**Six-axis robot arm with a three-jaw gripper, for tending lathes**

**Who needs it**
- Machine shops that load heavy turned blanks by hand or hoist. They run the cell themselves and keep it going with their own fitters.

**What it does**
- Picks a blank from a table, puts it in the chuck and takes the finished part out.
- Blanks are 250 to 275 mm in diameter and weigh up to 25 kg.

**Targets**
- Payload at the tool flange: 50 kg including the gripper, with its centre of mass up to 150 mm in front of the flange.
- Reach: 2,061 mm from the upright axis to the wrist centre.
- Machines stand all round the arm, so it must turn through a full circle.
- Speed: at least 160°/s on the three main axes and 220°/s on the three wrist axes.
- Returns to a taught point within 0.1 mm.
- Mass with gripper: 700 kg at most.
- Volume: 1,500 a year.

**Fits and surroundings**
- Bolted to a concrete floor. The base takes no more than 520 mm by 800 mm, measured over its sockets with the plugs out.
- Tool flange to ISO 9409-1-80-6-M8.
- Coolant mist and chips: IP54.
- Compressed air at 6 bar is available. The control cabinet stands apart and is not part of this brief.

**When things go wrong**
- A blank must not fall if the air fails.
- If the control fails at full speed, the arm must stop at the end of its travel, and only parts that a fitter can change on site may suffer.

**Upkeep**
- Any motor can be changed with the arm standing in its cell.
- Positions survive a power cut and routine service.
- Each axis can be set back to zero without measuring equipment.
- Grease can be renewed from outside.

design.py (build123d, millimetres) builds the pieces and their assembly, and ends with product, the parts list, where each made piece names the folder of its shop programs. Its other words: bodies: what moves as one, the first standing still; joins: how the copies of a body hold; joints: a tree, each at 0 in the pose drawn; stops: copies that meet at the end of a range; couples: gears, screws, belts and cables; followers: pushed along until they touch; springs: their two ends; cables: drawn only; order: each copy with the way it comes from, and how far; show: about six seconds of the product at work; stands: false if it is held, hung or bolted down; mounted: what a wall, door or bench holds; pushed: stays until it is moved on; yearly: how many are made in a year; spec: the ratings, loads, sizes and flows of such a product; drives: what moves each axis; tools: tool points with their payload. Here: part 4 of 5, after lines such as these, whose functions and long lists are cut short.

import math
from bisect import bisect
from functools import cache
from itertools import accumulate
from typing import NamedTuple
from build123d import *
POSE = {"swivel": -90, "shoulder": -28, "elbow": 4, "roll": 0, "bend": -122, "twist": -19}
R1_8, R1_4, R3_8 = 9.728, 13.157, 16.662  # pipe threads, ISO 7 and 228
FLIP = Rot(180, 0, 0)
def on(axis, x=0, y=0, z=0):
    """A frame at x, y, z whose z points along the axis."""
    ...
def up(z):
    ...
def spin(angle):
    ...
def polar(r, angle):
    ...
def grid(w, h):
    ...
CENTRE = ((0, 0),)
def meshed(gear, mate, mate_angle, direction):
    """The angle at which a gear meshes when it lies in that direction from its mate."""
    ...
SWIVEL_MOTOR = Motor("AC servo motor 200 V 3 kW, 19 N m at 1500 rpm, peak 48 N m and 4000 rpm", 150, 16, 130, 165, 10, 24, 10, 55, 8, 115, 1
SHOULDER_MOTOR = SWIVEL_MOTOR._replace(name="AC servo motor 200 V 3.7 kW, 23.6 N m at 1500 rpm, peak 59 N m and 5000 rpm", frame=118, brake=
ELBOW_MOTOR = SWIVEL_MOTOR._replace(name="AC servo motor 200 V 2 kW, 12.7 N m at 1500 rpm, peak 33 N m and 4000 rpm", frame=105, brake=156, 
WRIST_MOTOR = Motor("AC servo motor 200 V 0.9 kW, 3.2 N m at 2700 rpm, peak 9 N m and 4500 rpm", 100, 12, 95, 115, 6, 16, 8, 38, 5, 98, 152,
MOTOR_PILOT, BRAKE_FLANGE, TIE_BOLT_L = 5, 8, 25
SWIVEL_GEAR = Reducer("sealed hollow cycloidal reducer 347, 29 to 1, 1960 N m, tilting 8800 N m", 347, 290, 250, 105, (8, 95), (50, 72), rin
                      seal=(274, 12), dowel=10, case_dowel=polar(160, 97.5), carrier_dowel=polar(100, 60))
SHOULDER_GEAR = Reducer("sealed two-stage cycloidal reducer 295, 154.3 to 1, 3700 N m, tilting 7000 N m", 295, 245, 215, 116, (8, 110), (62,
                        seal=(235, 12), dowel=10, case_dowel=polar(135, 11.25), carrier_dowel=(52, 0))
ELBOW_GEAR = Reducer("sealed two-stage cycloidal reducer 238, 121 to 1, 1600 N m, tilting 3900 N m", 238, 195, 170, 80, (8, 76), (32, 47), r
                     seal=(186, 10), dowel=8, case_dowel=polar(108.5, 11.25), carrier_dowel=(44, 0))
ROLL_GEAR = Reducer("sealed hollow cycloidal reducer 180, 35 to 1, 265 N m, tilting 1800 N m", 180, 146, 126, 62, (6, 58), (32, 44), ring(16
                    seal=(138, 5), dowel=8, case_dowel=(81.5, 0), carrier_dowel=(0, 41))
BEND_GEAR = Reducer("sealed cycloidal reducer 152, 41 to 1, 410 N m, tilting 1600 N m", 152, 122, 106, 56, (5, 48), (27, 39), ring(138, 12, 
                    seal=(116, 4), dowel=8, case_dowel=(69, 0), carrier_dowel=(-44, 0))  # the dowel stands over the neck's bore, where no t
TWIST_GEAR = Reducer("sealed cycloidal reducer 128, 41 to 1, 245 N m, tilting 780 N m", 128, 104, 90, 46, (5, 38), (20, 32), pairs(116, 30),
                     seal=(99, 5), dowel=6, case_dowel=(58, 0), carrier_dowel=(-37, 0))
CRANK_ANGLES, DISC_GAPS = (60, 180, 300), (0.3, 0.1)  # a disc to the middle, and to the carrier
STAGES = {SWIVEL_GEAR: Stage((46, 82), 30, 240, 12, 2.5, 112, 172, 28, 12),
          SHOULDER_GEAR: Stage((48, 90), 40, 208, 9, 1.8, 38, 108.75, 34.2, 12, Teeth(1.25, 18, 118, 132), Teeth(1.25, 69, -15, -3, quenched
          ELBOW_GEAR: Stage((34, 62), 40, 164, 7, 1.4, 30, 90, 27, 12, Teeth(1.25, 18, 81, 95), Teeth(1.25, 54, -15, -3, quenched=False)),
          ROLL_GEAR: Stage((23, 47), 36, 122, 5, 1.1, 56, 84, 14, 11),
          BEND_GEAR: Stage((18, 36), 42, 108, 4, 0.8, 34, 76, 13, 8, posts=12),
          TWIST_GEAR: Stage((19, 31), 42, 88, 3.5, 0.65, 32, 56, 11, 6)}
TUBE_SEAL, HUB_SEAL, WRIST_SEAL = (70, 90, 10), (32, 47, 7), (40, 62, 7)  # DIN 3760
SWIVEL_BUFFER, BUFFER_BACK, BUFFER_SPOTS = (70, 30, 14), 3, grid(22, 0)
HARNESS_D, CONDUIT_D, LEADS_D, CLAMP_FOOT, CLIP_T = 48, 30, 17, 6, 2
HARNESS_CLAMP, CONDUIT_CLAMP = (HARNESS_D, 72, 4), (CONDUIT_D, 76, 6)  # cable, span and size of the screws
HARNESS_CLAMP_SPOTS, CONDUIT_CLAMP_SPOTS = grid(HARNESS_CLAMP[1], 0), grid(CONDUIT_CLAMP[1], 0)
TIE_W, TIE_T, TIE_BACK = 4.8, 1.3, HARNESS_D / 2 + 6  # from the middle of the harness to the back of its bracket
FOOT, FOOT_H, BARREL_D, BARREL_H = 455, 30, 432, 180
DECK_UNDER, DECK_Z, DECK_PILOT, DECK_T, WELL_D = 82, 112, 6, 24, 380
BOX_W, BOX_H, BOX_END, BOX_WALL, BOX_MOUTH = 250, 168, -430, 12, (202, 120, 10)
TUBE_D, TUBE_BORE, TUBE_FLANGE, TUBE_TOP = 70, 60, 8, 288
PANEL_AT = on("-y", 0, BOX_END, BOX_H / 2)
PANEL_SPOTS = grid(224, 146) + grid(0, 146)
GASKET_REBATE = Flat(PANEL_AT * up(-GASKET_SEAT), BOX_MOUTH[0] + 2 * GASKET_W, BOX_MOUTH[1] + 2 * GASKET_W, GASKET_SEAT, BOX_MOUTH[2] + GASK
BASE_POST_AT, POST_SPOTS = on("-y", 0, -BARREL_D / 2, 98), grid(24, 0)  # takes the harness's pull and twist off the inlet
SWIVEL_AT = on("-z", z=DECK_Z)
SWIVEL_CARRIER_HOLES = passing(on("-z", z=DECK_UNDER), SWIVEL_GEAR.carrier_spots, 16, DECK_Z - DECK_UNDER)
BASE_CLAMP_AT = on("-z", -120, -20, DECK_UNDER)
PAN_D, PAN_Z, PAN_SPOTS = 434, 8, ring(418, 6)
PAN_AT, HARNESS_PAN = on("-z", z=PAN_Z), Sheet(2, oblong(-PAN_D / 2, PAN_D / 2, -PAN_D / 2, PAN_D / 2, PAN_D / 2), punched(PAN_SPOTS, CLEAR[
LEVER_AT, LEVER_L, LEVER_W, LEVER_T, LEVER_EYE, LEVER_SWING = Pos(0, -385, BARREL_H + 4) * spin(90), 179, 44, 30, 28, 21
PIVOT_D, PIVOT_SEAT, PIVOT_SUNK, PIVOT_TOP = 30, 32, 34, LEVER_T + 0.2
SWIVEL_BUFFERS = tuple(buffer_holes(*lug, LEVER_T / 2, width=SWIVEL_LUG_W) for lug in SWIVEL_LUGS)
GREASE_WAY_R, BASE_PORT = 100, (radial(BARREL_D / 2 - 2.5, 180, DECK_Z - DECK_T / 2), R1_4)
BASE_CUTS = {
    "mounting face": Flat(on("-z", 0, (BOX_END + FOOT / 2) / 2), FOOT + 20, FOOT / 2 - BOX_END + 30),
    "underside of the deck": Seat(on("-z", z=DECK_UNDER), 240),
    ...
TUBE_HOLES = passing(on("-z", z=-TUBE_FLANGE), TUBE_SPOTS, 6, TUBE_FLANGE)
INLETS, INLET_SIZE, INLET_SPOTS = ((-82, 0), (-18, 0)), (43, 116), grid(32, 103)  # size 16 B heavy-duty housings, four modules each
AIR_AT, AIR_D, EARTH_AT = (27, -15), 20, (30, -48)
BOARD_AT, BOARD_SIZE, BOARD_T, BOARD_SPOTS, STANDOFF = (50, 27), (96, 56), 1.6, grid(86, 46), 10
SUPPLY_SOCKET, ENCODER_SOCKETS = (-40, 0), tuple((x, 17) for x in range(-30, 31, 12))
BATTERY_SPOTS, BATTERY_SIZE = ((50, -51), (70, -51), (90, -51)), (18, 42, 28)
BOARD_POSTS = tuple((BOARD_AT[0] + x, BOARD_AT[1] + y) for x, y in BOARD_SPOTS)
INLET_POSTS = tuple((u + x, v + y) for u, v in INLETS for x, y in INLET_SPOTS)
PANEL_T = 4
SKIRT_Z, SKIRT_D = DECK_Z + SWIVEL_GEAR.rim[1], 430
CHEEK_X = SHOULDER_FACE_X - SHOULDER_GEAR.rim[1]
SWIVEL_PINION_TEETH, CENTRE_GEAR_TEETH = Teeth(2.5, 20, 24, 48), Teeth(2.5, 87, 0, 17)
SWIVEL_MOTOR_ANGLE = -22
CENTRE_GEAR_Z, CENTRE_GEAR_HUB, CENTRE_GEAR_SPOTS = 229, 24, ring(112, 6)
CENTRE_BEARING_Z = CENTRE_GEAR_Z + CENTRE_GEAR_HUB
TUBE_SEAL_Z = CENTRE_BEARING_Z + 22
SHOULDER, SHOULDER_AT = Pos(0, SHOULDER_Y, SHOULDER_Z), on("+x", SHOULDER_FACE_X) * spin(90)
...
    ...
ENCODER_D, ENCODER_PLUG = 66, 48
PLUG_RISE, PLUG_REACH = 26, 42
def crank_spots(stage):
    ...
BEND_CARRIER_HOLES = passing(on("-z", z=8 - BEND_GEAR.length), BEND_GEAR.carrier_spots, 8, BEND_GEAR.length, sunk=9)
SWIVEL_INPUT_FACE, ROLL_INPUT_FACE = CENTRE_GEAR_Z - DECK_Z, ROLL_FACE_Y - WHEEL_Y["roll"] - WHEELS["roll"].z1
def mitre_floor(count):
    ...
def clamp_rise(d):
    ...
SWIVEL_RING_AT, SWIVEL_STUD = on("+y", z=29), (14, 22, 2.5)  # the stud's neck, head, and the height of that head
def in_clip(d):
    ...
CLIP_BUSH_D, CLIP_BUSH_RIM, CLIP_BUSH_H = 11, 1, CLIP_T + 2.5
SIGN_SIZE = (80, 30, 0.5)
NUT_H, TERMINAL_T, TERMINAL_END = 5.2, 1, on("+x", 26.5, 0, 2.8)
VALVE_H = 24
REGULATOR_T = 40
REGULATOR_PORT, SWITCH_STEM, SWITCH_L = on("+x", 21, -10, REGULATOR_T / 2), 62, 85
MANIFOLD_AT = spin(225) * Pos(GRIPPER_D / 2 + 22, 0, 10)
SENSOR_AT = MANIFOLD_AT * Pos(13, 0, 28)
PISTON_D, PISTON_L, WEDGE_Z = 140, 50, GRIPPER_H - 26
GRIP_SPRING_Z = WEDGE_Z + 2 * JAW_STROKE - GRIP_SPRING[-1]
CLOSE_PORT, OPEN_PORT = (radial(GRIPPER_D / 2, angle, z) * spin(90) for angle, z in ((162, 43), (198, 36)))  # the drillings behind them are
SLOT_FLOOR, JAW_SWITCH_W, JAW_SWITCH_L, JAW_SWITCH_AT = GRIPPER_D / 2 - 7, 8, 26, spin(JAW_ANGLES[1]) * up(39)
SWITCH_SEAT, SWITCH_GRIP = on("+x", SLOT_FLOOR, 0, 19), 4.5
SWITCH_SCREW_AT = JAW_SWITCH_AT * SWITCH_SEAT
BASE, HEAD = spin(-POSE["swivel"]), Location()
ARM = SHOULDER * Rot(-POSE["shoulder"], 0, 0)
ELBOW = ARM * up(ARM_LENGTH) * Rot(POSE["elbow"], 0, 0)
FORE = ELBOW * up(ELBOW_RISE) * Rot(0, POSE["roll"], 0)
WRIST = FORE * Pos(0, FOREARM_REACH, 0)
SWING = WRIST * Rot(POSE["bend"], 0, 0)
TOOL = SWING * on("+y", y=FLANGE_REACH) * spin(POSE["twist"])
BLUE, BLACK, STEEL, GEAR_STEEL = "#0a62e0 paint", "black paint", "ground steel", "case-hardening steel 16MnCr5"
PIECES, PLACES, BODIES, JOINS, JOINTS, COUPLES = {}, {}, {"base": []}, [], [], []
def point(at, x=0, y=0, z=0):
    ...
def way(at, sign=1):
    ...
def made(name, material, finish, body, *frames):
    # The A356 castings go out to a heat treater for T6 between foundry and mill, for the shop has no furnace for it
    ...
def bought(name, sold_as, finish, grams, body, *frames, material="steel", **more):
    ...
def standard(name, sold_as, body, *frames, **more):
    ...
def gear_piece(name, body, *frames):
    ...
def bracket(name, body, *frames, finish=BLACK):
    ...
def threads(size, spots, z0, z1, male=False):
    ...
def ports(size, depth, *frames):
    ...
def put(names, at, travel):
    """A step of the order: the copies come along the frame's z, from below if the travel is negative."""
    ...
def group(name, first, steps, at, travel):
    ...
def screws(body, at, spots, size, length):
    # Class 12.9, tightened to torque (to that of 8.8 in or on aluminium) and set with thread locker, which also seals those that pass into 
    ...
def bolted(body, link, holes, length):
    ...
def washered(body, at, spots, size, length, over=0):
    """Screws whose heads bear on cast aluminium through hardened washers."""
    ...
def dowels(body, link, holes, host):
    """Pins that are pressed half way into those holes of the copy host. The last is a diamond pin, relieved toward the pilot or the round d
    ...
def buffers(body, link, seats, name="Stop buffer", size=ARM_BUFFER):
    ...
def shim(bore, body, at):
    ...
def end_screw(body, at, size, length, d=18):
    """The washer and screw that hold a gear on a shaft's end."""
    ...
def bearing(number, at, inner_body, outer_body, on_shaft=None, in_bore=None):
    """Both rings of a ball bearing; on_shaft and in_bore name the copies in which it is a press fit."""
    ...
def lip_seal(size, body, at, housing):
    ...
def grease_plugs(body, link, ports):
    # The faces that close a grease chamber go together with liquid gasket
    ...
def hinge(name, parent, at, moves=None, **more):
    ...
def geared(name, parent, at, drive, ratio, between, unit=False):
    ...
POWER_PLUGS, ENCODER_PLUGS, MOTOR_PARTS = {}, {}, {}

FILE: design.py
def servo(name, axis, motor, body, at, turned, plug_turned, rotor_at, races=()):
    """The parts of one motor; races are the bodies of its bearings where these run at speeds of their own."""
    sold_as, case, grams = motor.name + ", with nbr oil seal, 24 V brake, absolute encoder and plugs", at * spin(turned), 1000 * motor.kg
    plug = case * plug_seat(motor) * spin(plug_turned)
    POWER_PLUGS[axis], ENCODER_PLUGS[axis] = plug * on("+x", PLUG_REACH, 0, PLUG_RISE), case * on("+x", ENCODER_PLUG, 0, -motor.brake - 14)
    MOTOR_PARTS[axis] = bought(f"{name} stator", sold_as, BLACK, 0.56 * grams, body, case)
    MOTOR_PARTS[axis] += bought(f"{name} rotor", sold_as, STEEL, 0.22 * grams, f"{axis} rotor", rotor_at, threads=threads(motor.end_screw, CENTRE, motor.reach, motor.reach - 2.5 * motor.end_screw))
    for race, z in zip((*races, body, body), (-motor_bearing(motor)[2], -motor.frame)):
        MOTOR_PARTS[axis] += bought(f"{name} bearing", sold_as, STEEL, 0.011 * grams, race, at * up(z))
    bolts = bought(f"{name} tie bolt", sold_as, "zinc steel", 0.0005 * grams, body, *[case * on("-z", *spot, -motor.frame - BRAKE_FLANGE) for spot in motor.tie_spots])
    return (MOTOR_PARTS[axis] + bolts + bought(f"{name} brake", sold_as, BLACK, 0.196 * grams - 285, body, case) + bought(f"{name} seal", sold_as, "black rubber", 5, body, at, material="rubber")
            + bought(f"{name} encoder", sold_as, BLACK if motor is WRIST_MOTOR else "grey paint", 160, body, case, material="aluminium") + bought(f"{name} plug", sold_as, "grey paint", 120, body, plug, material="aluminium"))

def reducer(axis, gear, case_body, carrier_body, at, angle, input_body=None):
    """The parts of a reducer whose carrier stands at that frame, and whose pin housing is turned by the angle against it."""
    name, stage, grams = f"{axis.title()} reducer", STAGES[gear], 1000 * gear.kg
    case = {"threads": threads(gear.case_screw, [(x, -y) for x, y in gear.case_spots], -gear.rim[1], -gear.rim[0])} if gear is SWIVEL_GEAR else {}
    carrier = {} if gear is BEND_GEAR else {"threads": threads(gear.carrier_screw, gear.carrier_spots, 0, -2 * gear.carrier_screw)}
    parts = bought(f"{name} pin housing", gear.name, BLUE, 0.33 * grams, case_body, at * spin(angle), **case) + bought(f"{name} carrier", gear.name, STEEL, 0.44 * grams, carrier_body, at, **carrier)
    parts += bought(f"{name} main bearing", gear.name, STEEL, 0.02 * grams, carrier_body, at * up(-stage.discs[0]), at * up(-stage.discs[1] - stage.bearing))
    drivers = {f"{axis} crank {k}": at * Pos(*spot) for k, spot in enumerate(crank_spots(stage), 1)} if stage.sun else {input_body: at}
    for body, centre in drivers.items():
        parts += bought(f"{name} crankshaft" if stage.sun else f"{name} eccentric", gear.name, STEEL, (0.034 if stage.sun else 0.015) * grams, body, centre * spin(stage.pins * angle))
    (driver, centre), *others = drivers.items()
    # The eccentrics turn once for each pin against the carrier, and once less against the pin housing.
    on_carrier = bool(stage.sun) or gear is BEND_GEAR
    turns = stage.pins if on_carrier else (stage.pins - 1) * (1 if gear is SWIVEL_GEAR else -1)
    sense = FLIP if gear in (SWIVEL_GEAR, BEND_GEAR) else Location()
    geared(driver, carrier_body if on_carrier else case_body, centre * up(-stage.discs[0]) * sense, axis, turns, [f"{name} disc-1", parts[gear in (SHOULDER_GEAR, ROLL_GEAR, TWIST_GEAR)]], True)
    for k, z in enumerate((sum(stage.discs) / 2, stage.discs[1])):
        throw = Pos(*polar(stage.throw, stage.pins * angle + 180 * k), DISC_GAPS[k] - z)
        parts += bought(f"{name} disc", gear.name, STEEL, 0.0021 * stage.pin_circle ** 2 * (stage.discs[1] - stage.discs[0] - 2), f"{axis} disc {k + 1}", at * throw * spin(180 * k))
        geared(f"{axis} disc {k + 1}", driver, centre * throw * up(2) * sense, driver, -stage.pins / abs(turns), [parts[-1], parts[4]], True)
    for k, (body, centre) in enumerate(others):
        geared(body, carrier_body, centre * up(-stage.discs[0]), driver, 1, [parts[5 + k], parts[-1]], True)
    return parts + bought(f"{name} seal", gear.name, "black rubber", 0.003 * grams, case_body, at * up(-gear.case[0]) * FLIP, material="rubber")


def main_motor(axis, motor, gear, body, seat, reducer_at, turned, plug_turned, screw_length):
    """The motor of shoulder or elbow, with its input gear keyed and screwed to the shaft."""
    name, stage, at = axis.title(), STAGES[gear], seat * FLIP
    rotor = reducer_at * up(-(at.position - reducer_at.position).length) * spin(meshed(stage.sun, stage.planet, stage.pins * POSE[axis], CRANK_ANGLES[0] + 180))
    hub = rotor * up(motor.shoulder)
    geared(f"{axis} rotor", body, at, f"{axis} crank 1", -stage.planet.count / stage.sun.count - 1 / stage.pins, [f"{name} input gear-1", f"{name} reducer crankshaft-1"])
    steps = [put(gear_piece(f"{name} input gear", f"{axis} rotor", hub), at, 50), screws(f"{axis} rotor", hub * up(stage.sun.z1), CENTRE, 8, screw_length)]
    return [*group(f"{axis} motor", servo(f"{name} motor", axis, motor, body, at, turned, plug_turned, rotor), steps, seat, 240), screws(body, seat * up(motor.plate), motor.spots, 10, 30)]


def clamp(name, size, body, at, length):
    d, span, screw = size
    names = bought(name, f"cable clamp {d}, rubber lined, foot with two holes {span} apart", "zinc steel", 3 * d, body, at)
    return [put(names, at, 30), screws(body, at * up(CLAMP_FOOT), grid(span, 0), screw, length)]


def clip(name, d, body, at):
    return [put(bought(name, f"P-clip {d}, rubber-lined steel, one hole for M6", "zinc steel", 0.7 * d, body, at), at, 30), screws(body, at * up(CLIP_T), CENTRE, 6, 12)]


def harness_post(body, at):
    return [put(bracket("Harness post", body, at), at, 20), screws(body, at * up(HARNESS_POST.t), POST_SPOTS, 6, 16)]


def warning_sign(body, holder, at):
    """A motor takes its brake along, so the sign stays on the arm, where the fitter meets it first."""
    sold_as = "self-adhesive plastic sign {} x {} x {}, printed: prop the arm or hang it from a hoist before you loosen a motor".format(*SIGN_SIZE)
    names = bought("Warning sign", sold_as, "yellow plastic", 2, body, at, material="plastic")
    JOINS.append([names[0], holder, "glue"])
    return put(names, at, 20)


CABLE_TIE = f"cable tie {TIE_W} x 250, nylon, 220 N"


def ties(body, holder, *frames):
    names = bought("Cable tie", CABLE_TIE, "black plastic", 1.8, body, *frames, material="PA6", flexible=True)
    JOINS.extend([name, holder, "tie"] for name in names)
    return {"put": names, "in_place": "tied"}


# Where the harness lies on a post: across its inner face, or along its outer one.
POST_FACE, POST_TIE_Z = HARNESS_POST.flaps[0].a[1] - HARNESS_POST.radius, HARNESS_POST.t + HARNESS_POST.radius + POST_TIE_H
ACROSS_POST = Pos(0, POST_FACE - HARNESS_POST.t + TIE_BACK, POST_TIE_Z) * Rot(0, 90, 0)
ALONG_POST = Pos(0, POST_FACE - TIE_BACK, POST_TIE_Z - TIE_PITCH / 2) * FLIP
ON_TRAY = [Pos(*spot, TRAY_Z + TIE_BACK) * on("-x") * spin(180) for spot in TRAY_TIES]

# ---- base and swivel
SWIVEL_MOTOR_AT = SWIVEL_MOTOR_SEAT * FLIP
SWIVEL_ROTOR_AT = SWIVEL_MOTOR_SEAT * spin(meshed(SWIVEL_PINION_TEETH, CENTRE_GEAR_TEETH, 0, SWIVEL_MOTOR_ANGLE)) * FLIP
hinge("swivel", "base", up(SKIRT_Z - 20), "turning head")
SWIVEL_REDUCER = reducer("swivel", SWIVEL_GEAR, "turning head", "base", BASE * SWIVEL_AT, -POSE["swivel"], "centre gear")
geared("swivel rotor", "turning head", SWIVEL_MOTOR_AT, "centre gear", CENTRE_GEAR_TEETH.count / SWIVEL_PINION_TEETH.count, ["Swivel pinion-1", "Centre gear-1"])
hinge("stop lever", "base", BASE * LEVER_AT * up(LEVER_T / 2))
JOINTS[-1]["range"] = [-LEVER_SWING, LEVER_SWING]
ORDER = [
    {"put": made("Base", "cast iron", BLUE, "base", BASE)},
    dowels("base", BASE, BASE_CUTS["carrier dowel"], "Base-1"),
    *buffers("base", BASE, SWIVEL_BUFFERS, "Swivel buffer", SWIVEL_BUFFER),
    put(made("Pivot pin", "alloy steel 42CrMo4", "blackened steel", "base", BASE * LEVER_AT), HEAD, 40),
    put(made("Stop lever", "structural steel S355", "blackened steel", "stop lever", BASE * LEVER_AT), HEAD, 40),
    *end_screw("base", BASE * LEVER_AT * up(PIVOT_TOP), 8, 16, 34),
    *[{**step, "travel": -BOX_END - BARREL_D / 2 + 20} for step in harness_post("base", BASE * BASE_POST_AT)],
    *group("head", made("Turning head", "ductile iron", BLUE, "turning head", HEAD), [
        put(lip_seal(TUBE_SEAL, "turning head", on("-z", z=TUBE_SEAL_Z), "Turning head-1"), HEAD, -100),
        *[dowels("turning head", HEAD, HEAD_CUTS[f"{axis} reducer dowel"], "Turning head-1") for axis in ("swivel", "shoulder")],
        *group("swivel reducer", SWIVEL_REDUCER + bought("Swivel reducer input", SWIVEL_GEAR.name, STEEL, 1750, "centre gear", SWIVEL_AT, threads=threads(6, CENTRE_GEAR_SPOTS, -SWIVEL_INPUT_FACE, 10 - SWIVEL_INPUT_FACE)), [
            put(gear_piece("Centre gear", "centre gear", up(CENTRE_GEAR_Z)), HEAD, 70),
            bolted("centre gear", up(CENTRE_GEAR_Z), CENTRE_GEAR_HOLES, 25),
            put(bearing("6816", up(CENTRE_BEARING_Z), "centre gear", "turning head", "Swivel reducer input-1"), HEAD, 50)], HEAD, -100),
        bolted("turning head", HEAD, SWIVEL_CASE_HOLES, 100),
        screws("turning head", SWIVEL_AT * up(-SWIVEL_GEAR.rim[0]), SWIVEL_CASE_THREADS.spots, 12, 40)], HEAD, 130),
    bolted("base", BASE, SWIVEL_CARRIER_HOLES, 55),
    put(made("Cable tube", "steel C45", "blackened steel", "base", BASE * up(DECK_UNDER)), HEAD, -300),
    bolted("base", BASE * up(DECK_UNDER), TUBE_HOLES, 20),
    *clamp("Harness clamp", HARNESS_CLAMP, "base", BASE * BASE_CLAMP_AT, 16),
    *grease_plugs("base", BASE, (BASE_PORT,)),
    *grease_plugs("turning head", HEAD, HEAD_PORTS),
    *[put(bought("Cable bush", "rubber cable bush for a 60 mm bore, 54 inside", "black rubber", 12, "base", at, material="rubber"), at, 20) for at in (up(TUBE_TOP), on("-z", z=DECK_UNDER - TUBE_FLANGE))],
    put(bracket("Harness pan", "base", BASE * PAN_AT, finish="zinc steel"), PAN_AT, 20),
    screws("base", BASE * PAN_AT * up(HARNESS_PAN.t), PAN_SPOTS, 5, 12),
    put(bought("Cable boot", "flanged cable boot for a 48 mm harness, nbr, with a steel ring in its flange", "black rubber", 55, "turning head", BOOT_AT, material="rubber"), HEAD, 30),
    screws("turning head", BOOT_AT * up(BOOT_FLANGE), BOOT_SPOTS, 4, 8),
    *[step for at in LEAD_CLIPS for step in clip("Lead clip", LEADS_D, "turning head", at)],
    *buffers("turning head", HEAD, SHOULDER_BUFFERS),
    *[step for at in POSTS for step in harness_post("turning head", at)],
    put(bracket("Harness shield", "turning head", SHIELD_AT), SHIELD_AT, 20),
    screws("turning head", SHIELD_AT * up(HARNESS_SHIELD.t), SHIELD_SPOTS, 6, 14),
    *[step for at in PAD_PLATES for step in (put(bracket("Pad plate", "turning head", at, finish="brass"), at, 20), screws("turning head", at * up(PAD_PLATE.t), PAD_PLATE_SPOTS, 8, 16))],
    *group("swivel motor", servo("Swivel motor", "swivel", SWIVEL_MOTOR, "turning head", SWIVEL_MOTOR_AT, 0, 0, SWIVEL_ROTOR_AT),
           [put(gear_piece("Swivel pinion", "swivel rotor", SWIVEL_ROTOR_AT * up(SWIVEL_MOTOR.shoulder)), SWIVEL_MOTOR_AT, 50),
            *end_screw("swivel rotor", SWIVEL_ROTOR_AT * up(SWIVEL_MOTOR.shoulder + SWIVEL_PINION_TEETH.z1), 8, 20, 34)], HEAD, 90),
    screws("turning head", SWIVEL_MOTOR_SEAT * up(SWIVEL_MOTOR.plate), SWIVEL_MOTOR.spots, 10, 30),
]

# ---- shoulder and lower arm
hinge("shoulder", "turning head", SHOULDER * on("-x", CHEEK_X), "lower arm")
ORDER += [
    put(reducer("shoulder", SHOULDER_GEAR, "turning head", "lower arm", ARM * SHOULDER_AT, POSE["shoulder"]), SHOULDER_AT, 45),
    screws("turning head", SHOULDER * SHOULDER_AT * up(-SHOULDER_GEAR.rim[0]), SHOULDER_GEAR.case_spots, 12, 40),
    {"group": "lower arm", "steps": [{"put": made("Lower arm", "ductile iron", BLUE, "lower arm", ARM)},
                                     *[dowels("lower arm", ARM, ARM_CUTS[f"{axis} carrier dowel"], "Lower arm-1") for axis in ("shoulder", "elbow")]]},
    {"put": ["@lower arm"], "path": [[80, 0, 0], [0, 0, 400]]},
    bolted("lower arm", ARM, SHOULDER_CARRIER_HOLES, 60),
    *main_motor("shoulder", SHOULDER_MOTOR, SHOULDER_GEAR, "turning head", SHOULDER_MOTOR_SEAT, ARM * SHOULDER_AT, -90, 0, 100),
    put(bracket("Motor guard", "turning head", GUARD_AT * on("+y", y=-GUARD_RISE)), GUARD_AT, 200),
    screws("turning head", GUARD_AT * up(MOTOR_GUARD.t), GUARD_SPOTS, 6, 12),
    warning_sign("turning head", "Motor guard-1", GUARD_AT * on("-y", y=-GUARD_RISE, z=120)),
    put(bracket("Core cover", "lower arm", ARM * ARM_WINDOW_AT, finish=BLUE), ARM_WINDOW_AT, 40),
    screws("lower arm", ARM * ARM_WINDOW_AT * up(CORE_COVER.t), COVER_SPOTS, 5, 10),
    *grease_plugs("lower arm", ARM, ARM_PORTS),
]

# ---- elbow
hinge("elbow", "lower arm", ELBOW * on("+x", ELBOW_CHEEK_X), "elbow housing")
ORDER += [
    *group("elbow", made("Elbow housing", "aluminium A356", BLUE, "elbow housing", ELBOW), [
        *[dowels("elbow housing", ELBOW, ELBOW_CUTS[f"{axis} reducer dowel"], "Elbow housing-1") for axis in ("elbow", "roll")],
        *buffers("elbow housing", ELBOW, ELBOW_BUFFERS),
        put(reducer("elbow", ELBOW_GEAR, "elbow housing", "lower arm", ARM * ELBOW_AT, POSE["elbow"]), ELBOW_AT, 70),
        screws("elbow housing", ELBOW * on("+x", ELBOW_FACE_X - ELBOW_GEAR.rim[0]), ELBOW_GEAR.case_spots, 10, 35)], ELBOW_AT, -110),
    bolted("lower arm", ARM, ELBOW_CARRIER_HOLES, 70),
    *grease_plugs("elbow housing", ELBOW, ELBOW_PORTS),
    *main_motor("elbow", ELBOW_MOTOR, ELBOW_GEAR, "elbow housing", ELBOW * ELBOW_MOTOR_SEAT, ARM * ELBOW_AT, 180, 180, 65),
]

# ---- roll, the two shafts and the forearm
AXIS = FORE * on("+y")
ROLL_AT = AXIS * up(ROLL_FACE_Y)
SPUR = {axis: -WHEELS[axis].count / PINIONS[axis].count for axis in WHEELS}
hinge("roll", "elbow housing", AXIS * up(GEARBOX_FRONT), "forearm")
ROLL_REDUCER = reducer("roll", ROLL_GEAR, "elbow housing", "forearm", ROLL_AT, -POSE["roll"], "roll input")
geared("roll rotor", "elbow housing", ELBOW * WRIST_MOTOR_AT["roll"], "roll input", SPUR["roll"], ["Roll pinion-1", "Roll gear-1"])
ORDER += [
    *group("shafts", made("Twist shaft", "alloy steel 42CrMo4", "blackened steel", "twist shaft", AXIS * up(SHAFT_Y)), [
        *group("bend gear", gear_piece("Bend gear", "bend shaft", AXIS * up(WHEEL_Y["bend"])),
               [put(bearing("6903", AXIS * up(WHEEL_Y["bend"]), "twist shaft race", "bend shaft", in_bore="Bend gear-1"), AXIS, -12)], AXIS, -85),
        put(bought("Key", "round-ended shaft key 5 x 5 x 16", "bright steel", 2.9, "twist shaft", AXIS * up(SHAFT_Y) * SHAFT_KEY_AT), AXIS * SHAFT_KEY_AT, 10),
        put(gear_piece("Twist gear", "twist shaft", AXIS * up(WHEEL_Y["twist"])), AXIS, -35),
        put(bearing("6902", AXIS * up(SHAFT_Y), "twist shaft", "elbow housing", "Twist shaft-1"), AXIS, -12)], AXIS, 130),
    *group("roll reducer", ROLL_REDUCER + bought("Roll reducer input", ROLL_GEAR.name, STEEL, 600, "roll input", ROLL_AT, threads=threads(5, ROLL_WHEEL_SPOTS, -ROLL_INPUT_FACE, 12 - ROLL_INPUT_FACE)),
           [put(gear_piece("Roll gear", "roll input", AXIS * up(WHEEL_Y["roll"])), AXIS, -20), bolted("roll input", AXIS * up(WHEEL_Y["roll"]), ROLL_WHEEL_HOLES, 16)], AXIS, TWIST_SHAFT_L),
    screws("elbow housing", ROLL_AT * up(-ROLL_GEAR.rim[0]), ROLL_GEAR.case_spots, 8, 30),
    *group("forearm hub", made("Forearm hub", "aluminium 6061-T6", BLUE, "forearm", ROLL_AT), [
        put(lip_seal(HUB_SEAL, "forearm", ROLL_AT * up(HUB_SEAL_Z) * FLIP, "Forearm hub-1"), AXIS, -45),
        put(bearing("69/32", ROLL_AT * up(HUB_BEARING_Z), "bend shaft", "forearm", in_bore="Forearm hub-1"), AXIS, -35),
        *[dowels("forearm", ROLL_AT, HUB_CUTS[holes], "Forearm hub-1") for holes in ("carrier dowel", "forearm dowel")]], AXIS, TWIST_SHAFT_L),
    bolted("forearm", ROLL_AT, HUB_HOLES, 35),
    *group("bend shaft", made("Bend shaft", "alloy steel 42CrMo4", "blackened steel", "bend shaft", AXIS * up(TUBE_Y)),
           [put(bought("Shaft bush", "oil-filled sintered bronze bush {} x {} x {}, ISO 2795".format(*SHAFT_BUSH), "bronze", 15, "bend shaft", AXIS * up(TUBE_Y + BEND_TUBE_L - SHAFT_BUSH[2]), material="sintered bronze"), AXIS, 20)], AXIS, TWIST_SHAFT_L),
    *group("forearm", made("Forearm", "aluminium A356", BLUE, "forearm", AXIS * up(FOREARM_Y)), [dowels("forearm", AXIS * up(FOREARM_Y), FOREARM_CUTS["wrist dowel"], "Forearm-1")], AXIS, TWIST_SHAFT_L),
    *washered("forearm", AXIS * up(FOREARM_Y + ROOT_FLANGE), ROOT_SPOTS, 8, 35),
    put(bought("Shaft spring", "compression spring 3 x 27, 3 turns, ground ends, free length 32", "blackened steel", 12, "bend shaft", AXIS * up(TUBE_Y + BEND_TUBE_L), material="spring steel"), AXIS, 20),
]
for axis, turned, plug_turned, races in (("roll", -90, 180, ()), ("bend", 0, -90, ("bend motor race",)), ("twist", 180, -90, ("twist motor front race", "twist motor rear race"))):
    at = ELBOW * WRIST_MOTOR_AT[axis]
    rotor = at * spin(meshed(PINIONS[axis], WHEELS[axis], 0, WRIST_MOTOR_ANGLE[axis]))
    hub = rotor * up(WRIST_MOTOR.shoulder)
    ORDER += group(f"{axis} motor", servo("Wrist motor", axis, WRIST_MOTOR, "elbow housing", at, turned, plug_turned, rotor, races),
                   [put(gear_piece(f"{axis.title()} pinion", f"{axis} rotor", hub), at, 35), *end_screw(f"{axis} rotor", hub * up(PINIONS[axis].z1), 5, {"roll": 60, "bend": 40, "twist": 12}[axis], 24)], at, -110)
    ORDER.append(screws("elbow housing", at * FLIP * up(WRIST_MOTOR.plate), WRIST_MOTOR.spots, 6, 25))

# ---- wrist
BACK, LEFT, RIGHT, SIDE = WRIST * on("-y"), WRIST * on("-x"), WRIST * on("+x"), SWING * on("-x")
CROSS_ANGLE = 180 / SMALL_MITRE + POSE["bend"]
IDLER_ANGLE = meshed(IDLER_TEETH, SIDE_GEAR_TEETH, CROSS_ANGLE, 0)
SECOND_ANGLE = meshed(SIDE_GEAR_TEETH, IDLER_TEETH, IDLER_ANGLE, 0)
SECOND, STUD, CHEEK, SIDE_COVER = SIDE * Pos(TWIST_MITRE_Y, 0), SIDE * Pos(IDLER_Y, 0, CHEEK_FACE), SIDE * up(CHEEK_IN), SIDE * up(CHEEK_FACE)
IDLER_AT = STUD * up(STUD_COLLAR - IDLER_SHOULDER) * spin(IDLER_ANGLE)
CROSS_SHAFTS = {"cross shaft": SIDE * spin(CROSS_ANGLE), "second shaft": SECOND * spin(SECOND_ANGLE)}
BEND_INPUT, TWIST_INPUT = RIGHT * spin(180 / LARGE_MITRE), SWING * on("+y", y=TWIST_MITRE_Y) * spin(180 / SMALL_MITRE - SECOND_ANGLE)
BEND_COVER_AT, TWIST_AT, FLANGE_AT = SWING * on("+x", BEND_FACE_X + BEND_GEAR.rim[1]), SWING * on("+y", y=TWIST_FACE_Y), TOOL * up(-FLANGE_T)


def mitre_shaft_steps(at, shaft_at, shaft_body, housing_body, housing):
    """Two bearings go into a housing from its two ends with a spacer between them, and a mitre shaft is pressed through all three."""
    shaft = gear_piece("Mitre shaft", shaft_body, shaft_at)
    front, rear = (bearing("6902", at * up(z), shaft_body, housing_body, shaft[0], housing) for z in JOURNALS)
    spacer = made("Bearing spacer", "steel C45", "blackened steel", shaft_body, at * up(JOURNALS[1] - SPACER_L))
    shimmed = group(f"{shaft_body} mitre", shaft, [put(shim(15, shaft_body, at * up(JOURNALS[0] - SHIM)), at, 75)], at, -80)
    return [put(front, at, -15), put(spacer, at, 80), put(rear, at, 45), *shimmed]


def cartridge(at, shaft_body, body):
    housing = made("Bearing cartridge", "alloy steel 42CrMo4", "blackened steel", body, at)
    return [*group(shaft_body, housing, mitre_shaft_steps(at, CROSS_SHAFTS[shaft_body], shaft_body, body, housing[0]), at, 45), bolted(body, at, CARTRIDGE_HOLES, 14)]


def wrist_input(axis, gear, at, count):
    end = mitre_floor(count) + 0.5
    return bought(f"{axis.title()} reducer input", gear.name, STEEL, 45 * gear.kg, f"{axis} input", at, threads=threads(5, CENTRE, end, end + 12.5))


def keyed_mitre_steps(name, body, at, count, end):
    return [put(shim(16, body, at * up(end)), at, -30), put(gear_piece(name, body, at), at, -25), *end_screw(body, at * up(mitre_floor(count)) * FLIP, 5, 12)]


hinge("bend", "forearm", RIGHT * up(BEND_RING_X), "swing housing")
hinge("twist", "swing housing", TWIST_AT * up(-20), "flange")
BEND_REDUCER = reducer("bend", BEND_GEAR, "swing housing", "forearm", WRIST * BEND_AT, -POSE["bend"], "bend input")
geared("bend shaft", "forearm", BACK * up(NECK_BEARINGS[1]) * FLIP, "bend input", 1, ["Hollow mitre gear-1", "Bend mitre gear-1"])
TWIST_REDUCER = reducer("twist", TWIST_GEAR, "swing housing", "flange", FLANGE_AT, -POSE["twist"], "twist input")
geared("second shaft", "swing housing", SECOND * up(CARTRIDGE_FLANGE), "twist input", -1, ["Mitre shaft-3", "Twist mitre gear-1"])
geared("idler", "swing housing", STUD * up(STUD_COLLAR + 3), "second shaft", -1, ["Idler gear-1", "Side gear-2"])
geared("cross shaft", "swing housing", SIDE * up(CARTRIDGE_FLANGE), "idler", -1, ["Side gear-1", "Idler gear-1"])
geared("twist shaft race", "forearm", AXIS * up(WHEEL_Y["bend"] + 3), "bend", -1, ["Mitre shaft-1", "Mitre shaft-2"])
geared("twist shaft", "twist shaft race", AXIS * up(WHEEL_Y["bend"] + 3), "cross shaft", 1, ["Mitre shaft-1", "Mitre shaft-2"])
for axis, chain in (("bend", (("bend motor race", "roll"), ("bend rotor", "bend shaft"))),
                    ("twist", (("twist motor front race", "roll"), ("twist motor rear race", "twist shaft race"), ("twist rotor", "twist shaft")))):
    for parent, (name, drive) in zip(("elbow housing", *dict(chain)), chain):
        geared(name, parent, ELBOW * WRIST_MOTOR_AT[axis] * up(-5), drive, SPUR[axis], [f"{axis.title()} pinion-1", f"{axis.title()} gear-1"])

ORDER += [
    *group("wrist body", made("Wrist body", "aluminium A356", BLUE, "forearm", WRIST), [
        *group("mitre pair", gear_piece("Hollow mitre gear", "bend shaft", BACK), [
            *mitre_shaft_steps(BACK, BACK, "twist shaft", "bend shaft", "Hollow mitre gear-1"),
            put(shim(40, "bend shaft", BACK * up(NECK_BEARINGS[0] - SHIM)), BACK, 80),
            *[put(bearing("6908", BACK * up(z), "bend shaft", "forearm", "Hollow mitre gear-1"), BACK, 80) for z in NECK_BEARINGS],
            put(shim(40, "bend shaft", BACK * up(NECK_CLIP)), BACK, 55),
            put(bought("Shaft circlip", f"shaft circlip DIN 471 40 x {SHAFT_CLIP_T}, groove 37.5 x {SHAFT_GROOVE_W}", "blackened steel", 6, "bend shaft", BACK * up(NECK_CLIP + SHIM), material="spring steel", flexible=True), BACK, 55)], BACK, 140),
        put(bought("Bore circlip", "inverted bore circlip JV 62 x 2, without inward lugs, groove 65 x 2.15", "blackened steel", 11, "forearm", BACK * up(NECK_CLIP + 0.05), material="spring steel", flexible=True), BACK, 95),
        put(lip_seal(WRIST_SEAL, "forearm", BACK * up(NECK_SEAL) * FLIP, "Wrist body-1"), BACK, 90),
        *grease_plugs("forearm", WRIST, [(NOSE_PORT_AT, R1_8)]),
        *cartridge(LEFT, "cross shaft", "forearm")], AXIS, 90),
    *washered("forearm", WRIST * WRIST_HOLES.at, WRIST_SPOTS, 10, 35, 15),
    *group("swing housing", made("Swing housing", "aluminium A356", BLUE, "swing housing", SWING), cartridge(SECOND, "second shaft", "swing housing"), TOOL, 150),
    dowels("forearm", WRIST, WRIST_BODY_CUTS["bend carrier dowel"], "Wrist body-1"),
    *[dowels("swing housing", SWING, SWING_CUTS[f"{axis} reducer dowel"], "Swing housing-1") for axis in ("bend", "twist")],
    *group("bend reducer", BEND_REDUCER + wrist_input("bend", BEND_GEAR, BEND_INPUT, LARGE_MITRE), keyed_mitre_steps("Bend mitre gear", "bend input", BEND_INPUT, LARGE_MITRE, BEND_MITRE_END), RIGHT, 65),
    bolted("forearm", WRIST * BEND_AT, BEND_CARRIER_HOLES, 65),
    put(made("Bend cover", "aluminium 6061-T6", BLUE, "swing housing", BEND_COVER_AT), RIGHT, 25),
    bolted("swing housing", BEND_COVER_AT, BEND_COVER_HOLES, 40),
    *group("cheek", made("Wrist cheek", "aluminium 6061-T6", BLUE, "swing housing", CHEEK), [
        put(lip_seal(WRIST_SEAL, "swing housing", CHEEK, "Wrist cheek-1"), SIDE, -12),
        put(bearing("6808", CHEEK * up(SUPPORT_Z), "forearm", "swing housing", in_bore="Wrist cheek-1"), SIDE, 20),
        put(bought("Cheek circlip", "bore circlip DIN 472 52 x 2, groove 55 x 2.15", "blackened steel", 9, "swing housing", CHEEK * up(SUPPORT_CLIP_Z + 0.05), material="spring steel", flexible=True), SIDE, 12),
        put(made("Idler stud", "alloy steel 42CrMo4", "blackened steel", "swing housing", STUD), SIDE, 10),
        *group("idler", gear_piece("Idler gear", "idler", IDLER_AT), [
            put(bearing("6902", STUD * up(STUD_COLLAR), "swing housing", "idler", in_bore="Idler gear-1"), SIDE, 15),
            put(bought("Idler circlip", "bore circlip DIN 472 28 x 1.2, groove 29.4 x 1.3", "blackened steel", 2, "idler", IDLER_AT * up(IDLER_CLIP_Z + 0.05), material="spring steel", flexible=True), SIDE, 12)], SIDE, 20),
        *end_screw("swing housing", STUD * up(STUD_COLLAR + 7), 5, 30)], SIDE, 50),
    bolted("swing housing", CHEEK, CHEEK_HOLES, 25),
    *[step for body, at in CROSS_SHAFTS.items() for step in (put(gear_piece("Side gear", body, at * up(CHEEK_FACE)), SIDE, 25), *end_screw(body, at * up(CHEEK_FACE + SIDE_GEAR_L), 5, 10))],
    put(made("Side cover", "aluminium 6061-T6", BLUE, "swing housing", SIDE_COVER), SIDE, 35),
    bolted("swing housing", SIDE_COVER, SIDE_COVER_HOLES, 25),
    *group("twist reducer", TWIST_REDUCER + wrist_input("twist", TWIST_GEAR, TWIST_INPUT, SMALL_MITRE), keyed_mitre_steps("Twist mitre gear", "twist input", TWIST_INPUT, SMALL_MITRE, TWIST_MITRE_END), TOOL, 45),
    screws("swing housing", TWIST_AT * up(-TWIST_GEAR.rim[0]), TWIST_GEAR.case_spots, 6, 25),
    *group("tool flange", made("Tool flange", "steel C45", "zinc steel", "flange", FLANGE_AT),
           [dowels("flange", FLANGE_AT, hole, "Tool flange-1") for hole in (FLANGE_JIG[0], FLANGE_CUTS["dowel hole"])], TOOL, 15),
    bolted("flange", FLANGE_AT, FLANGE_HOLES, 16),
    *grease_plugs("swing housing", SIDE_COVER, [(Pos(*spot, SIDE_COVER_H), R1_8) for spot in SIDE_PORT_SPOTS]),
    *grease_plugs("swing housing", BEND_COVER_AT, [(up(BEND_COVER_H), R1_8)]),
    *grease_plugs("swing housing", SWING, [(at, R1_8) for at, _ in TWIST_PORTS]),
]

# ---- harness fittings and the connector plate
TRAY_AT, PANEL = ELBOW * up(TRAY_Z), BASE * PANEL_AT
BOARD = PANEL * Pos(*BOARD_AT, -STANDOFF) * FLIP
TERMINAL_AT = PANEL_AT * Pos(*EARTH_AT, -NUT_H) * FLIP * spin(-130)
ARM_CLAMPS = [ARM * at * up(ARM_BRACKET.t) for at in ARM_BRACKETS]
JUNCTION_BOX = "die-cast junction box 125 x 56 x 50 with lid, terminals and four glands"
TRAY_COVER_AT = ELBOW * TRAY_POST_AT * up(TRAY.t + TRAY_SPACER[2])
INLET_MODULES = {"Power inlet": "three modules 2 x 70 A, one 4 x 40 A", "Cable inlet": "three modules 3 x 40 A + 4 x 10 A, one 25 x 4 A"}
CONDUIT_SWIVEL, CONDUIT_SWIVEL_AT = f"swivelling slide holder for {CONDUIT_D} mm conduit, foot with two holes {CONDUIT_CLAMP[1]} apart", SIDE_COVER * WRIST_CLAMP_AT
CONDUIT_RING_AT = CONDUIT_SWIVEL_AT * spin(-30)
SWIVEL_CLIP, SWIVEL_CLIP_AT = f"swivelling P-clip {CONDUIT_D}, steel with a polyamide slide liner, on an eyelet for M6", WRIST * CLIP_AT * up((CLIP_BUSH_H - CLIP_T) / 2)
hinge("conduit swivel", "swing housing", CONDUIT_RING_AT * up(CLAMP_FOOT - 1), slack=True)
hinge("conduit clip", "forearm", SWIVEL_CLIP_AT * up(CLIP_T / 2), slack=True)
for at, mouth in zip(ARM_BRACKETS, CORE_PLUGS):
    plug = bought("Core plug", f"cup sealing plug DIN 443, {CORE_PLUG[0]}, zinc plated, set with sealant", "zinc steel", 54, "lower arm", ARM * mouth * up(-CORE_PLUG[1] - 1))
    ORDER += [put(plug, at, 20), put(bracket("Arm bracket", "lower arm", ARM * at), at, 20), screws("lower arm", ARM * at * up(ARM_BRACKET.t), ARM_BRACKET_SPOTS, 6, 12)]
ORDER += [
    *[step for at in ARM_CLAMPS for step in clamp("Harness clamp", HARNESS_CLAMP, "lower arm", at, 10)],
    put(bracket("Elbow tray", "elbow housing", TRAY_AT), AXIS, -330),
    screws("elbow housing", ELBOW * TRAY_FOOT_AT * up(TRAY.t), TRAY_SPOTS, 8, 16),
    warning_sign("elbow housing", "Elbow tray-1", TRAY_AT * on("-y", -38, TRAY_REAR - TRAY.radius - TRAY.t, TRAY.t + TRAY.radius + 18)),
    put(bought("Tray spacer", "steel spacer sleeve {} x {} x {}".format(*TRAY_SPACER), "blackened steel", 20, "elbow housing", *[ELBOW * TRAY_POST_AT * Pos(*spot, TRAY.t) for spot in TRAY_SPOTS]), ELBOW, 5),
    {"put": bracket("Tray cover", "elbow housing", TRAY_AT * up(TRAY.t + TRAY_SPACER[2])), "from": way(ELBOW * on("-x")), "travel": 140},
    screws("elbow housing", TRAY_COVER_AT * up(TRAY_COVER.t), TRAY_SPOTS, 8, 40),
    put(bracket("Side bracket", "elbow housing", ELBOW * SIDE_BRACKET_AT), SIDE_BRACKET_AT, 110),
    screws("elbow housing", ELBOW * SIDE_BRACKET_AT * up(SIDE_BRACKET.t), SIDE_BRACKET_SPOTS, 6, 16),
    *group("regulator", bought("Air regulator", "air pressure regulator G1/4, 0.5 to 8 bar", "aluminium", 150, "elbow housing", ELBOW * REGULATOR_AT, material="aluminium", threads=ports(R1_4, 11, REGULATOR_PORT)),
           [put(bought("Pressure switch", "pressure switch 24 V, opens under 4 bar, on a G1/4 tee for 8 mm tube", "nickel", 110, "elbow housing", ELBOW * REGULATOR_AT * REGULATOR_PORT, material="aluminium",
                       threads=threads(R1_4, CENTRE, 0, -8, True)), ELBOW * REGULATOR_AT * REGULATOR_PORT, 15)], REGULATOR_AT, 50),
    screws("elbow housing", ELBOW * REGULATOR_AT * up(REGULATOR_T), REGULATOR_SPOTS, 4, 50),
    put(bought("Tool plug", "angle plug for a second tool, 24 V 4 A, on its parking socket with an M10 stud", "black plastic", 70, "elbow housing", ELBOW * TOOL_PLUG_AT, material="plastic",
               threads=threads(10, CENTRE, 0, -12, True)), JUNCTION_AT, 20),
    put(bought("Junction box", JUNCTION_BOX, "light grey paint", 230, "elbow housing", ELBOW * JUNCTION_AT, material="aluminium"), JUNCTION_AT, 20),
    screws("elbow housing", ELBOW * JUNCTION_AT * up(3), JUNCTION_SPOTS, 5, 12),
    put(bought("Junction box lid", JUNCTION_BOX, "light grey paint", 70, "elbow housing", ELBOW * JUNCTION_AT, material="aluminium"), JUNCTION_AT, 20),
    put(bought("Gripper valve", "5/2 double solenoid valve 24 V 1 W, 8 bar", "light grey plastic", 150, "elbow housing", ELBOW * VALVE_AT, material="aluminium"), ELBOW, 20),
    screws("elbow housing", ELBOW * VALVE_AT * up(VALVE_H), VALVE_SPOTS, 4, 30),
    *clamp("Conduit clamp", CONDUIT_CLAMP, "elbow housing", ELBOW * TOP_CLAMP_AT, 16),
    put(bought("Conduit swivel foot", CONDUIT_SWIVEL, "aluminium", 40, "swing housing", CONDUIT_SWIVEL_AT, material="aluminium")
        + bought("Conduit swivel ring", CONDUIT_SWIVEL, "aluminium", 30, "conduit swivel", CONDUIT_RING_AT, material="aluminium"), SIDE, 30),
    screws("swing housing", CONDUIT_SWIVEL_AT * up(CLAMP_FOOT), CONDUIT_CLAMP_SPOTS, CONDUIT_CLAMP[2], 16),
    put(bought("Conduit clip bush", SWIVEL_CLIP, "zinc steel", 3, "forearm", WRIST * CLIP_AT) + bought("Conduit clip", SWIVEL_CLIP, "zinc steel", 21, "conduit clip", SWIVEL_CLIP_AT), SIDE, 30),
    screws("forearm", WRIST * CLIP_AT * up(CLIP_BUSH_H), CENTRE, 6, 14),
    ties("base", "Harness post-1", BASE * BASE_POST_AT * ALONG_POST),
    *[ties("turning head", f"Harness post-{k}", *[at * ACROSS_POST * up(x) for x, _ in grid(TIE_PITCH, 0)]) for k, at in enumerate(POSTS, 2)],
    ties("elbow housing", "Elbow tray-1", *[ELBOW * at for at in ON_TRAY]),
    put(bought("Gasket", "self-adhesive closed-cell EPDM foam tape 6 x 3", "black foam", 2, "base", BASE * GASKET_REBATE.at, material="foam"), PANEL, 10),
    *group("connector plate", bracket("Connector plate", "base", PANEL, finish="zinc steel"), [
        put(bought("Air inlet", "bulkhead push-in union G3/8 for 8 mm tube", "nickel", 60, "base", PANEL * Pos(*AIR_AT, PANEL_T), material="brass", threads=threads(R3_8, CENTRE, 0, -18, True)), PANEL, 25),
        put(bought("Air inlet nut", "hex lock nut G3/8, 22 across flats, 4.5 high", "nickel", 8.4, "base", PANEL * Pos(*AIR_AT) * FLIP, material="brass", threads=threads(R3_8, CENTRE, 0, 4.5)), PANEL, -20),
        screws("base", PANEL * up(PANEL_T), (EARTH_AT,), 6, 20),
        put(standard("Earth nut", "ISO4032 M6", "base", PANEL * Pos(*EARTH_AT) * FLIP), PANEL, -20),
        put(bought("Ring terminal", "crimp ring terminal M6, yellow, 4-6 mm2", "tin", 2, "base", BASE * TERMINAL_AT, material="copper"), PANEL, -20),
        put(standard("Earth lock nut", "ISO7040 M6", "base", BASE * TERMINAL_AT * up(TERMINAL_T)), PANEL, -20),
        *[put(bought(name, f"heavy-duty connector 16 B, keyed, {modules}, with earth, bulkhead housing with two levers", "grey paint", 330, "base", PANEL * Pos(*spot, PANEL_T), material="aluminium"), PANEL, 25)
          for (name, modules), spot in zip(INLET_MODULES.items(), INLETS)],
        screws("base", PANEL * up(PANEL_T + 4), INLET_POSTS, 4, 8),
        put(bought("Standoff", "hexagon standoff M3 x 10, male and female", "brass", 2, "base", *[PANEL * Pos(*spot) * FLIP for spot in BOARD_POSTS], material="brass",
                   threads=threads(3, CENTRE, 0, -PANEL_T, True) + threads(3, CENTRE, STANDOFF, STANDOFF - 7)), PANEL, -10),
        put(made("Supply board", "FR4", "green plastic", "base", BOARD), BOARD, 10),
        screws("base", BOARD * up(BOARD_T), BOARD_SPOTS, 3, 6),
        put(bought("Battery pack", "lithium battery pack 3.6 V 4.8 Ah with fixing tab, lead and keyed plug", "white plastic", 42, "base", *[PANEL * Pos(*spot) * FLIP * spin(180) for spot in BATTERY_SPOTS], material="plastic"), PANEL, -25),
        screws("base", PANEL * FLIP * up(2), [(x, -y) for x, y in BATTERY_SPOTS], 4, 6)], PANEL, 50),
    screws("base", PANEL * up(PANEL_T), PANEL_SPOTS, 6, 16),
]

# ---- gripper
GRIPPER = "three-jaw centric gripper 250: double-acting air cylinder 140, wedge rack drive, 5000 N at 6 bar, 1700 N without air by its closing spring, free length 122"
GRIPPER_AT = TOOL * up(ADAPTER_T)
ORDER += [
    put(made("Gripper adapter", "aluminium 6061-T6", "aluminium", "flange", TOOL), TOOL, 15),
    bolted("flange", TOOL, ADAPTER_HOLES, 20),
    put(bought("Gripper body", GRIPPER, "#a8956a paint", 10250, "flange", GRIPPER_AT, material="aluminium", threads=ports(8, 15, SENSOR_AT) + ports(3, 8, SWITCH_SCREW_AT) + ports(R1_8, 10, CLOSE_PORT, OPEN_PORT))
        + bought("Gripper piston", GRIPPER, "aluminium", 1900, "piston", GRIPPER_AT * up(WEDGE_Z), material="aluminium")
        + bought("Gripper spring", GRIPPER, "blackened steel", 750, "flange", GRIPPER_AT * up(GRIP_SPRING_Z), material="spring steel")
        + [name for k, angle in enumerate(JAW_ANGLES, 1) for name in bought("Gripper jaw", GRIPPER, "blackened steel", 640, f"jaw {k}", GRIPPER_AT * spin(angle) * Pos(JAW_R, 0, GRIPPER_H + JAW_PROUD), threads=threads(10, JAW_SPOTS, 0, -20))], TOOL, 15),
    bolted("flange", GRIPPER_AT, GRIPPER_HOLES, 100),
    put(bought("Gripper sensor", "photoelectric part sensor 24 V 0.5 W on an M8 stem", "yellow plastic", 50, "flange", GRIPPER_AT * SENSOR_AT, material="plastic", threads=threads(8, CENTRE, 0, -12, True)), TOOL, 20),
    put(bought("Jaw switch", "magnetic cylinder sensor 24 V 0.2 W for an 8 mm slot, with 3-core cable", "black plastic", 4, "flange", GRIPPER_AT * JAW_SWITCH_AT, material="plastic"), GRIPPER_AT * JAW_SWITCH_AT * on("+x"), 15),
    screws("flange", GRIPPER_AT * SWITCH_SCREW_AT * up(SWITCH_GRIP), CENTRE, 3, 10),
    *[put(bought(name, sold_as, "nickel", grams, "flange", GRIPPER_AT * port, material="brass", threads=threads(R1_8, CENTRE, 0, -7, True)), GRIPPER_AT * port, 12) for name, sold_as, grams, port in (
        ("Holding valve", "pilot-operated check valve G1/8, 6 mm tube, 4 mm pilot, swivelling, 10 bar", 36, CLOSE_PORT), ("Air elbow", "banjo fitting G1/8, 6 mm tube, swivelling, 10 bar", 24, OPEN_PORT))],
]
JOINTS.append({"name": "grip", "type": "slide", "on": "flange", "moves": "piston", "at": point(GRIPPER_AT, z=WEDGE_Z - 20), "axis": way(TOOL), "range": [-JAW_STROKE, JAW_STROKE]})
for k, at in enumerate(PLACES["Gripper jaw"], 1):
    finger = at * Pos(FINGER_R - JAW_R, FINGER_W / 2, BLOCK_T) * Rot(90, 0, 0)
    ORDER += group(f"finger {k}", made("Jaw block", "aluminium 6061-T6", "aluminium", f"jaw {k}", at), [
        *[dowels(f"jaw {k}", at, BLOCK_CUTS[holes], f"Jaw block-{k}") for holes in ("jaw dowels", "finger dowels")],
        put(made("Finger", "steel C45", "zinc steel", f"jaw {k}", finger), at, 10), bolted(f"jaw {k}", at, FINGER_HOLES, 30)], at, 20)
    ORDER.append(bolted(f"jaw {k}", at, BLOCK_HOLES, 25))
    JOINTS.append({"name": f"jaw {k}", "type": "slide", "on": "flange", "moves": f"jaw {k}", "at": point(at, z=-20), "axis": way(at * on("+x")), "range": [-JAW_STROKE, JAW_STROKE]})
    COUPLES.append({"follows": f"jaw {k}", "drive": "grip", "ratio": 1, "between": [f"Gripper jaw-{k}", "Gripper piston-1"], "unit": True})
JOINS += [["Shaft bush-1", "Bend shaft-1", "press"], ["Gasket-1", "Base-1", "glue"], ["Cable bush-1", "Cable tube-1", "press"], ["Cable bush-2", "Cable tube-1", "press"]]
JOINS += [["Pivot pin-1", "Base-1", "press"], ["Core plug-1", "Lower arm-1", "press"], ["Core plug-2", "Lower arm-1", "press"]]


# ================================================================ harness

LINKS = {"base": BASE, "turning head": HEAD, "lower arm": ARM, "elbow housing": ELBOW, "forearm": FORE, "swing housing": SWING, "flange": TOOL,
         "conduit clip": SWIVEL_CLIP_AT, "conduit swivel": CONDUIT_RING_AT}


def via(body, *spots):
    """Stations of a cable on a link: a point, or a frame whose z is the cable's direction."""
    frames = [LINKS[body] * (spot if isinstance(spot, Location) else Pos(*spot)) for spot in spots]
    return [(body, at.position, at.z_axis.direction if isinstance(spot, Location) else None) for at, spot in zip(frames, spots)]


def into(body, plug):
    return [(body, plug.position, -plug.z_axis.direction)]


def smoothed(stations):
    """Gives each station that has no direction the one between its neighbours."""
    legs = [(b[1] - a[1]).normalized() for a, b in zip(stations, stations[1:])]
    return [(body, at, heading or (legs[max(k - 1, 0)] + legs[min(k, len(legs) - 1)]).normalized()) for k, (body, at, heading) in enumerate(stations)]


def strand(stations, r, angle):
    """The stations of a cable that lies r off the middle of a bundle."""
    out, side = [], Vector(0, 0, 1)
    for body, at, heading in smoothed(stations):
        side = (side - heading * side.dot(heading)).normalized() if abs(side.dot(heading)) < 0.99 else -out[-1][2]
        x, y = polar(r, angle)
        out.append((body, at + side * x + heading.cross(side) * y, heading))
    return out


def beside(bow, station):
    """The stations of a cable in a bow that leads to the trunk, where it takes the place of that station."""
    offset, out = station[1] - TRUNK[0][1], []
    for (body, at, heading), (_, _, following) in zip(bow[::-1], (bow + [station])[::-1]):
        if (normal := following.cross(heading)).length > 1e-6:
            offset = offset.rotate(Axis((0, 0, 0), normal), following.get_angle(heading))
        out.append((body, at + offset * min(1, 10 / max(offset.length, 1)), heading))
    return out[::-1]


def from_plate(start, bow, r, angle, stay=None):
    """A cable from the connector plate through its bow, and so many stations along the trunk."""
    stations = strand(TRUNK, r, angle)[:stay]
    return via("base", *start) + beside(bow, stations[0]) + stations


def cable(d, finish, stations):
    return {"d": d, "finish": finish, "through": [[body, [round(v, 1) for v in at], [round(v, 3) for v in heading]] for body, at, heading in smoothed(stations)]}


def through_clamp(at, d, sign="+"):
    return at * on(sign + "y", z=clamp_rise(d))


def in_gland(k, hole=0):
    mouth, spots, _ = JUNCTION_GLANDS[k]
    return [JUNCTION_AT * mouth * Pos(*spots[hole], z) for z in (-GLAND_L - 6, 2)]


def in_lead_clips(offset):
    return [at * in_clip(LEADS_D) * Pos(offset, 0) * FLIP for at in LEAD_CLIPS]


def off_inlet(k, y=0):
    return PANEL_AT * Pos(INLETS[k][0], y, -14) * FLIP


# Every lead crosses the connector box and comes back along its floor, so that the plate comes out 150 for the batteries and the board
POWER_BOW = via("base", on("+x", 48, -358, 116), on("-z", 92, -354, 72), on("-x", 48, -348, 28), on("+y", 0, -296, 46))
SIGNAL_BOW = via("base", on("+y", 44, -358, 84), on("-x", -6, -314, 100), on("-x", -56, -316, 104), on("-z", -94, -324, 66), on("+x", -56, -332, 28))
SPIRAL = [(*polar(r, angle), PAN_Z + HARNESS_D / 2 + rise) for r, angle, rise in ((140, 140, 4), (158, 95, 1), (164, 50, 0), (162, 5, 0), (152, -40, 0), (126, -70, 0))]
IN_BASE = via("base", BASE_POST_AT * ALONG_POST, (-20, -180, 44), (-92, -104, 38), through_clamp(BASE_CLAMP_AT, HARNESS_D, "-"), *SPIRAL, on("+y", 0, -57, PAN_Z + HARNESS_D / 2), on("+z", z=DECK_UNDER + 7))
ON_HEAD = via("turning head", on("+z", z=TUBE_TOP + 8), BOOT_AT * up(BOOT_H + 6), (-18, -26, 368), (-60, -78, 386), (-88, -135, 358),
              *[at * ACROSS_POST * up(x) for at, x in zip(POSTS, (-TIE_PITCH / 2, TIE_PITCH / 2, 0))], (228, -92, 336), (232, -15, 345), (208, 75, 365), (192, 125, 430))
ON_ARM = via("lower arm", (178, 5, 60), *[through_clamp(at * up(ARM_BRACKET.t), HARNESS_D) for at in ARM_BRACKETS], (168, -40, 690), (172, -42, 810))
ON_ELBOW = via("elbow housing", (165, -62, 70), (112, -90, 180), ON_TRAY[0], ON_TRAY[-1])
TRUNK = IN_BASE + ON_HEAD + ON_ARM + ON_ELBOW
IN_BOOT, PAST_TUBE, PAST_MOTOR, IN_SLEEVE, PAST_TIE = len(IN_BASE), len(IN_BASE) + 4, len(IN_BASE) + 8, len(IN_BASE + ON_HEAD) - 1, len(TRUNK) - 1

# Two ties bundle the loop over the boot, and one closes the foot of the sleeve.
BUNDLE_TIES = [Location(Plane(at, z_dir=heading)) for _, at, heading in (smoothed(TRUNK)[k] for k in (PAST_TUBE - 1, PAST_TUBE, IN_SLEEVE))]
ORDER.append({"put": bought("Bundle tie", CABLE_TIE, "black plastic", 1.8, "turning head", *BUNDLE_TIES, material="PA6", flexible=True), "in_place": "tied"})
# For each axis: how many stations its cables stay in the trunk, the way on to the power plug, and the way on to the encoder.
BRANCHES = {
    "swivel": (PAST_MOTOR, via("turning head", (236, -132, 350), (232, -150, 400)), via("turning head", (240, -118, 352), (250, -95, 420), (225, -65, 472))),
    "shoulder": (PAST_TUBE, via("turning head", (-100, -108, 345), (-112, -72, 297), *in_lead_clips(-3), (-125, 225, 298), (-185, 258, 322), (-248, 260, 372), (-262, 244, 428)),
                 via("turning head", (-110, -112, 348), (-121, -74, 297), *in_lead_clips(5), (-133, 222, 302), (-190, 245, 335), (-290, 185, 385), (-350, 148, 440))),
    "elbow": (len(TRUNK), via("elbow housing", (-170, -70, 192), (-192, -34, 146)), via("elbow housing", (-180, -92, 190), (-250, -80, 150), (-282, -88, 60))),
    "roll": (PAST_TIE, via("elbow housing", (-80, -72, 240), (-105, 10, 320), (-70, 90, 352)), via("elbow housing", (-64, -80, 250), (-10, -25, 350))),
    "bend": (PAST_TIE - 2, via("elbow housing", (160, -30, 150)), via("elbow housing", (172, -35, 135), (155, 5, 170))),
    "twist": (len(TRUNK), via("elbow housing", (-165, -62, 216)), via("elbow housing", (-160, -66, 226), (-165, -10, 243))),
}
ON_BOARD = PANEL_AT * Pos(*BOARD_AT, -STANDOFF) * FLIP * up(BOARD_T + 6)
ON_GRIPPER, ON_TEE = up(ADAPTER_T), REGULATOR_AT * REGULATOR_PORT * up(SWITCH_STEM)
ON_MANIFOLD = ON_GRIPPER * MANIFOLD_AT
# The gripper's conduit is fast only at the elbow and at the gripper. It slides through a clip on the wrist and a ring on the bend axis, which both swivel to follow it,
# so the bend draws length from the bows beside the forearm and the gripper, which also wind on for a full turn of roll and of twist each way.
CONDUIT = (via("elbow housing", VALVE_AT * on("+y", -58, 8, 20), through_clamp(TOP_CLAMP_AT, CONDUIT_D), (25, 350, 326), (135, 415, 250), (178, 525, 165))
           + via("forearm", (166, 640, -52), (134, 715, -13), (86, 760, 41), (20, 785, 80), (-48, 806, 68), (-86, 850, 26))
           + via("conduit clip", in_clip(CONDUIT_D)) + via("conduit swivel", (27, 43, 22), SWIVEL_RING_AT * FLIP)
           + via("swing housing", (-154, 82, 23), (-198, 192, 45), (-190, 254, 122), (-135, 210, 205), (-116, 128, 205), (-132, 116, 124))
           + via("flange", ON_MANIFOLD))
SPARE_COIL = [(-282 + x, 213 + 7 * k, 150 + z) for k in range(7) for x, z in [polar(58, 30 + 45 * k)]]
SLEEVE, WHITE, AIR, TUBE = "#b4bccb plastic", "white plastic", "#6fd8d0 plastic", "#2f7fe0 plastic"

# Supply, all from the controller's cabinet through the two inlets; its two-channel stop circuit cuts the drives and closes the brakes:
#   200 V three-phase from six servo drives, each with its earth. Power inlet: swivel and shoulder 24 A (60 peak, 4 mm2, 70 A contacts),
#     elbow 14 A (36 peak, 2.5 mm2, 40 A contacts). Cable inlet: wrist motors 6 A (17 peak, 1.5 mm2, 40 A contacts)
#   24 V, 4.5 A: six brake outputs, on the 10 A contacts and a pair in each motor's power cable
#   24 V, 0.3 A and five signals by the tool cable and the junction box: the valve's two coils, part sensor, jaw switch and pressure switch
#   24 V, 0.3 A to the supply board, which gives 5 V, 0.9 A to the six encoders and passes on their serial pairs
#   3.6 V from three battery packs, each through a diode to the battery pins of two encoders, which watch its voltage; a spare socket beside each takes the new pack first
#   earth: from both inlets to a stud of its own on the connector plate, and in each motor's cable to that motor's link; the fuses are in the cabinet
#   air, 6 bar: inlet, 8 x 6 hose, pressure switch, regulator, valve, and two tubes in the conduit to the gripper. If it fails, the holding valve shuts
#     the closing side, the spring keeps the part, and the switch stops the cycle. Hoses, sleeve and conduit are listed as cables
CABLES = [
    *[cable(10, "#d8d2c4 plastic", from_plate([off_inlet(k // 3, 14 * (k % 3 - 1))], POWER_BOW, 10.2, 60 * k + 90, stay) + power + into(power[-1][0], POWER_PLUGS[axis]))
      for k, (axis, (stay, power, _)) in enumerate(BRANCHES.items())],
    *[cable(6, "#e2ded4 plastic", from_plate([ON_BOARD * Pos(*ENCODER_SOCKETS[k])], SIGNAL_BOW, 15.5, 60 * k + 120, stay) + signal + into(signal[-1][0], ENCODER_PLUGS[axis]))
      for k, (axis, (stay, _, signal)) in enumerate(BRANCHES.items())],
    cable(HARNESS_D, SLEEVE, smoothed(TRUNK)[IN_BOOT - len(SPIRAL) - 3:IN_BOOT + 2]),  # greased, it takes the wear on the pan and in the tube
    cable(HARNESS_D, SLEEVE, smoothed(TRUNK)[IN_SLEEVE:PAST_TIE - 2]),
    cable(5, "yellow plastic", from_plate([off_inlet(1, 26)], POWER_BOW, 0, 0) + via("elbow housing", (-185, -55, 190), (-212, 40, 140), (-200, 140, 112), *[at * FLIP for at in in_gland(1)[::-1]])),
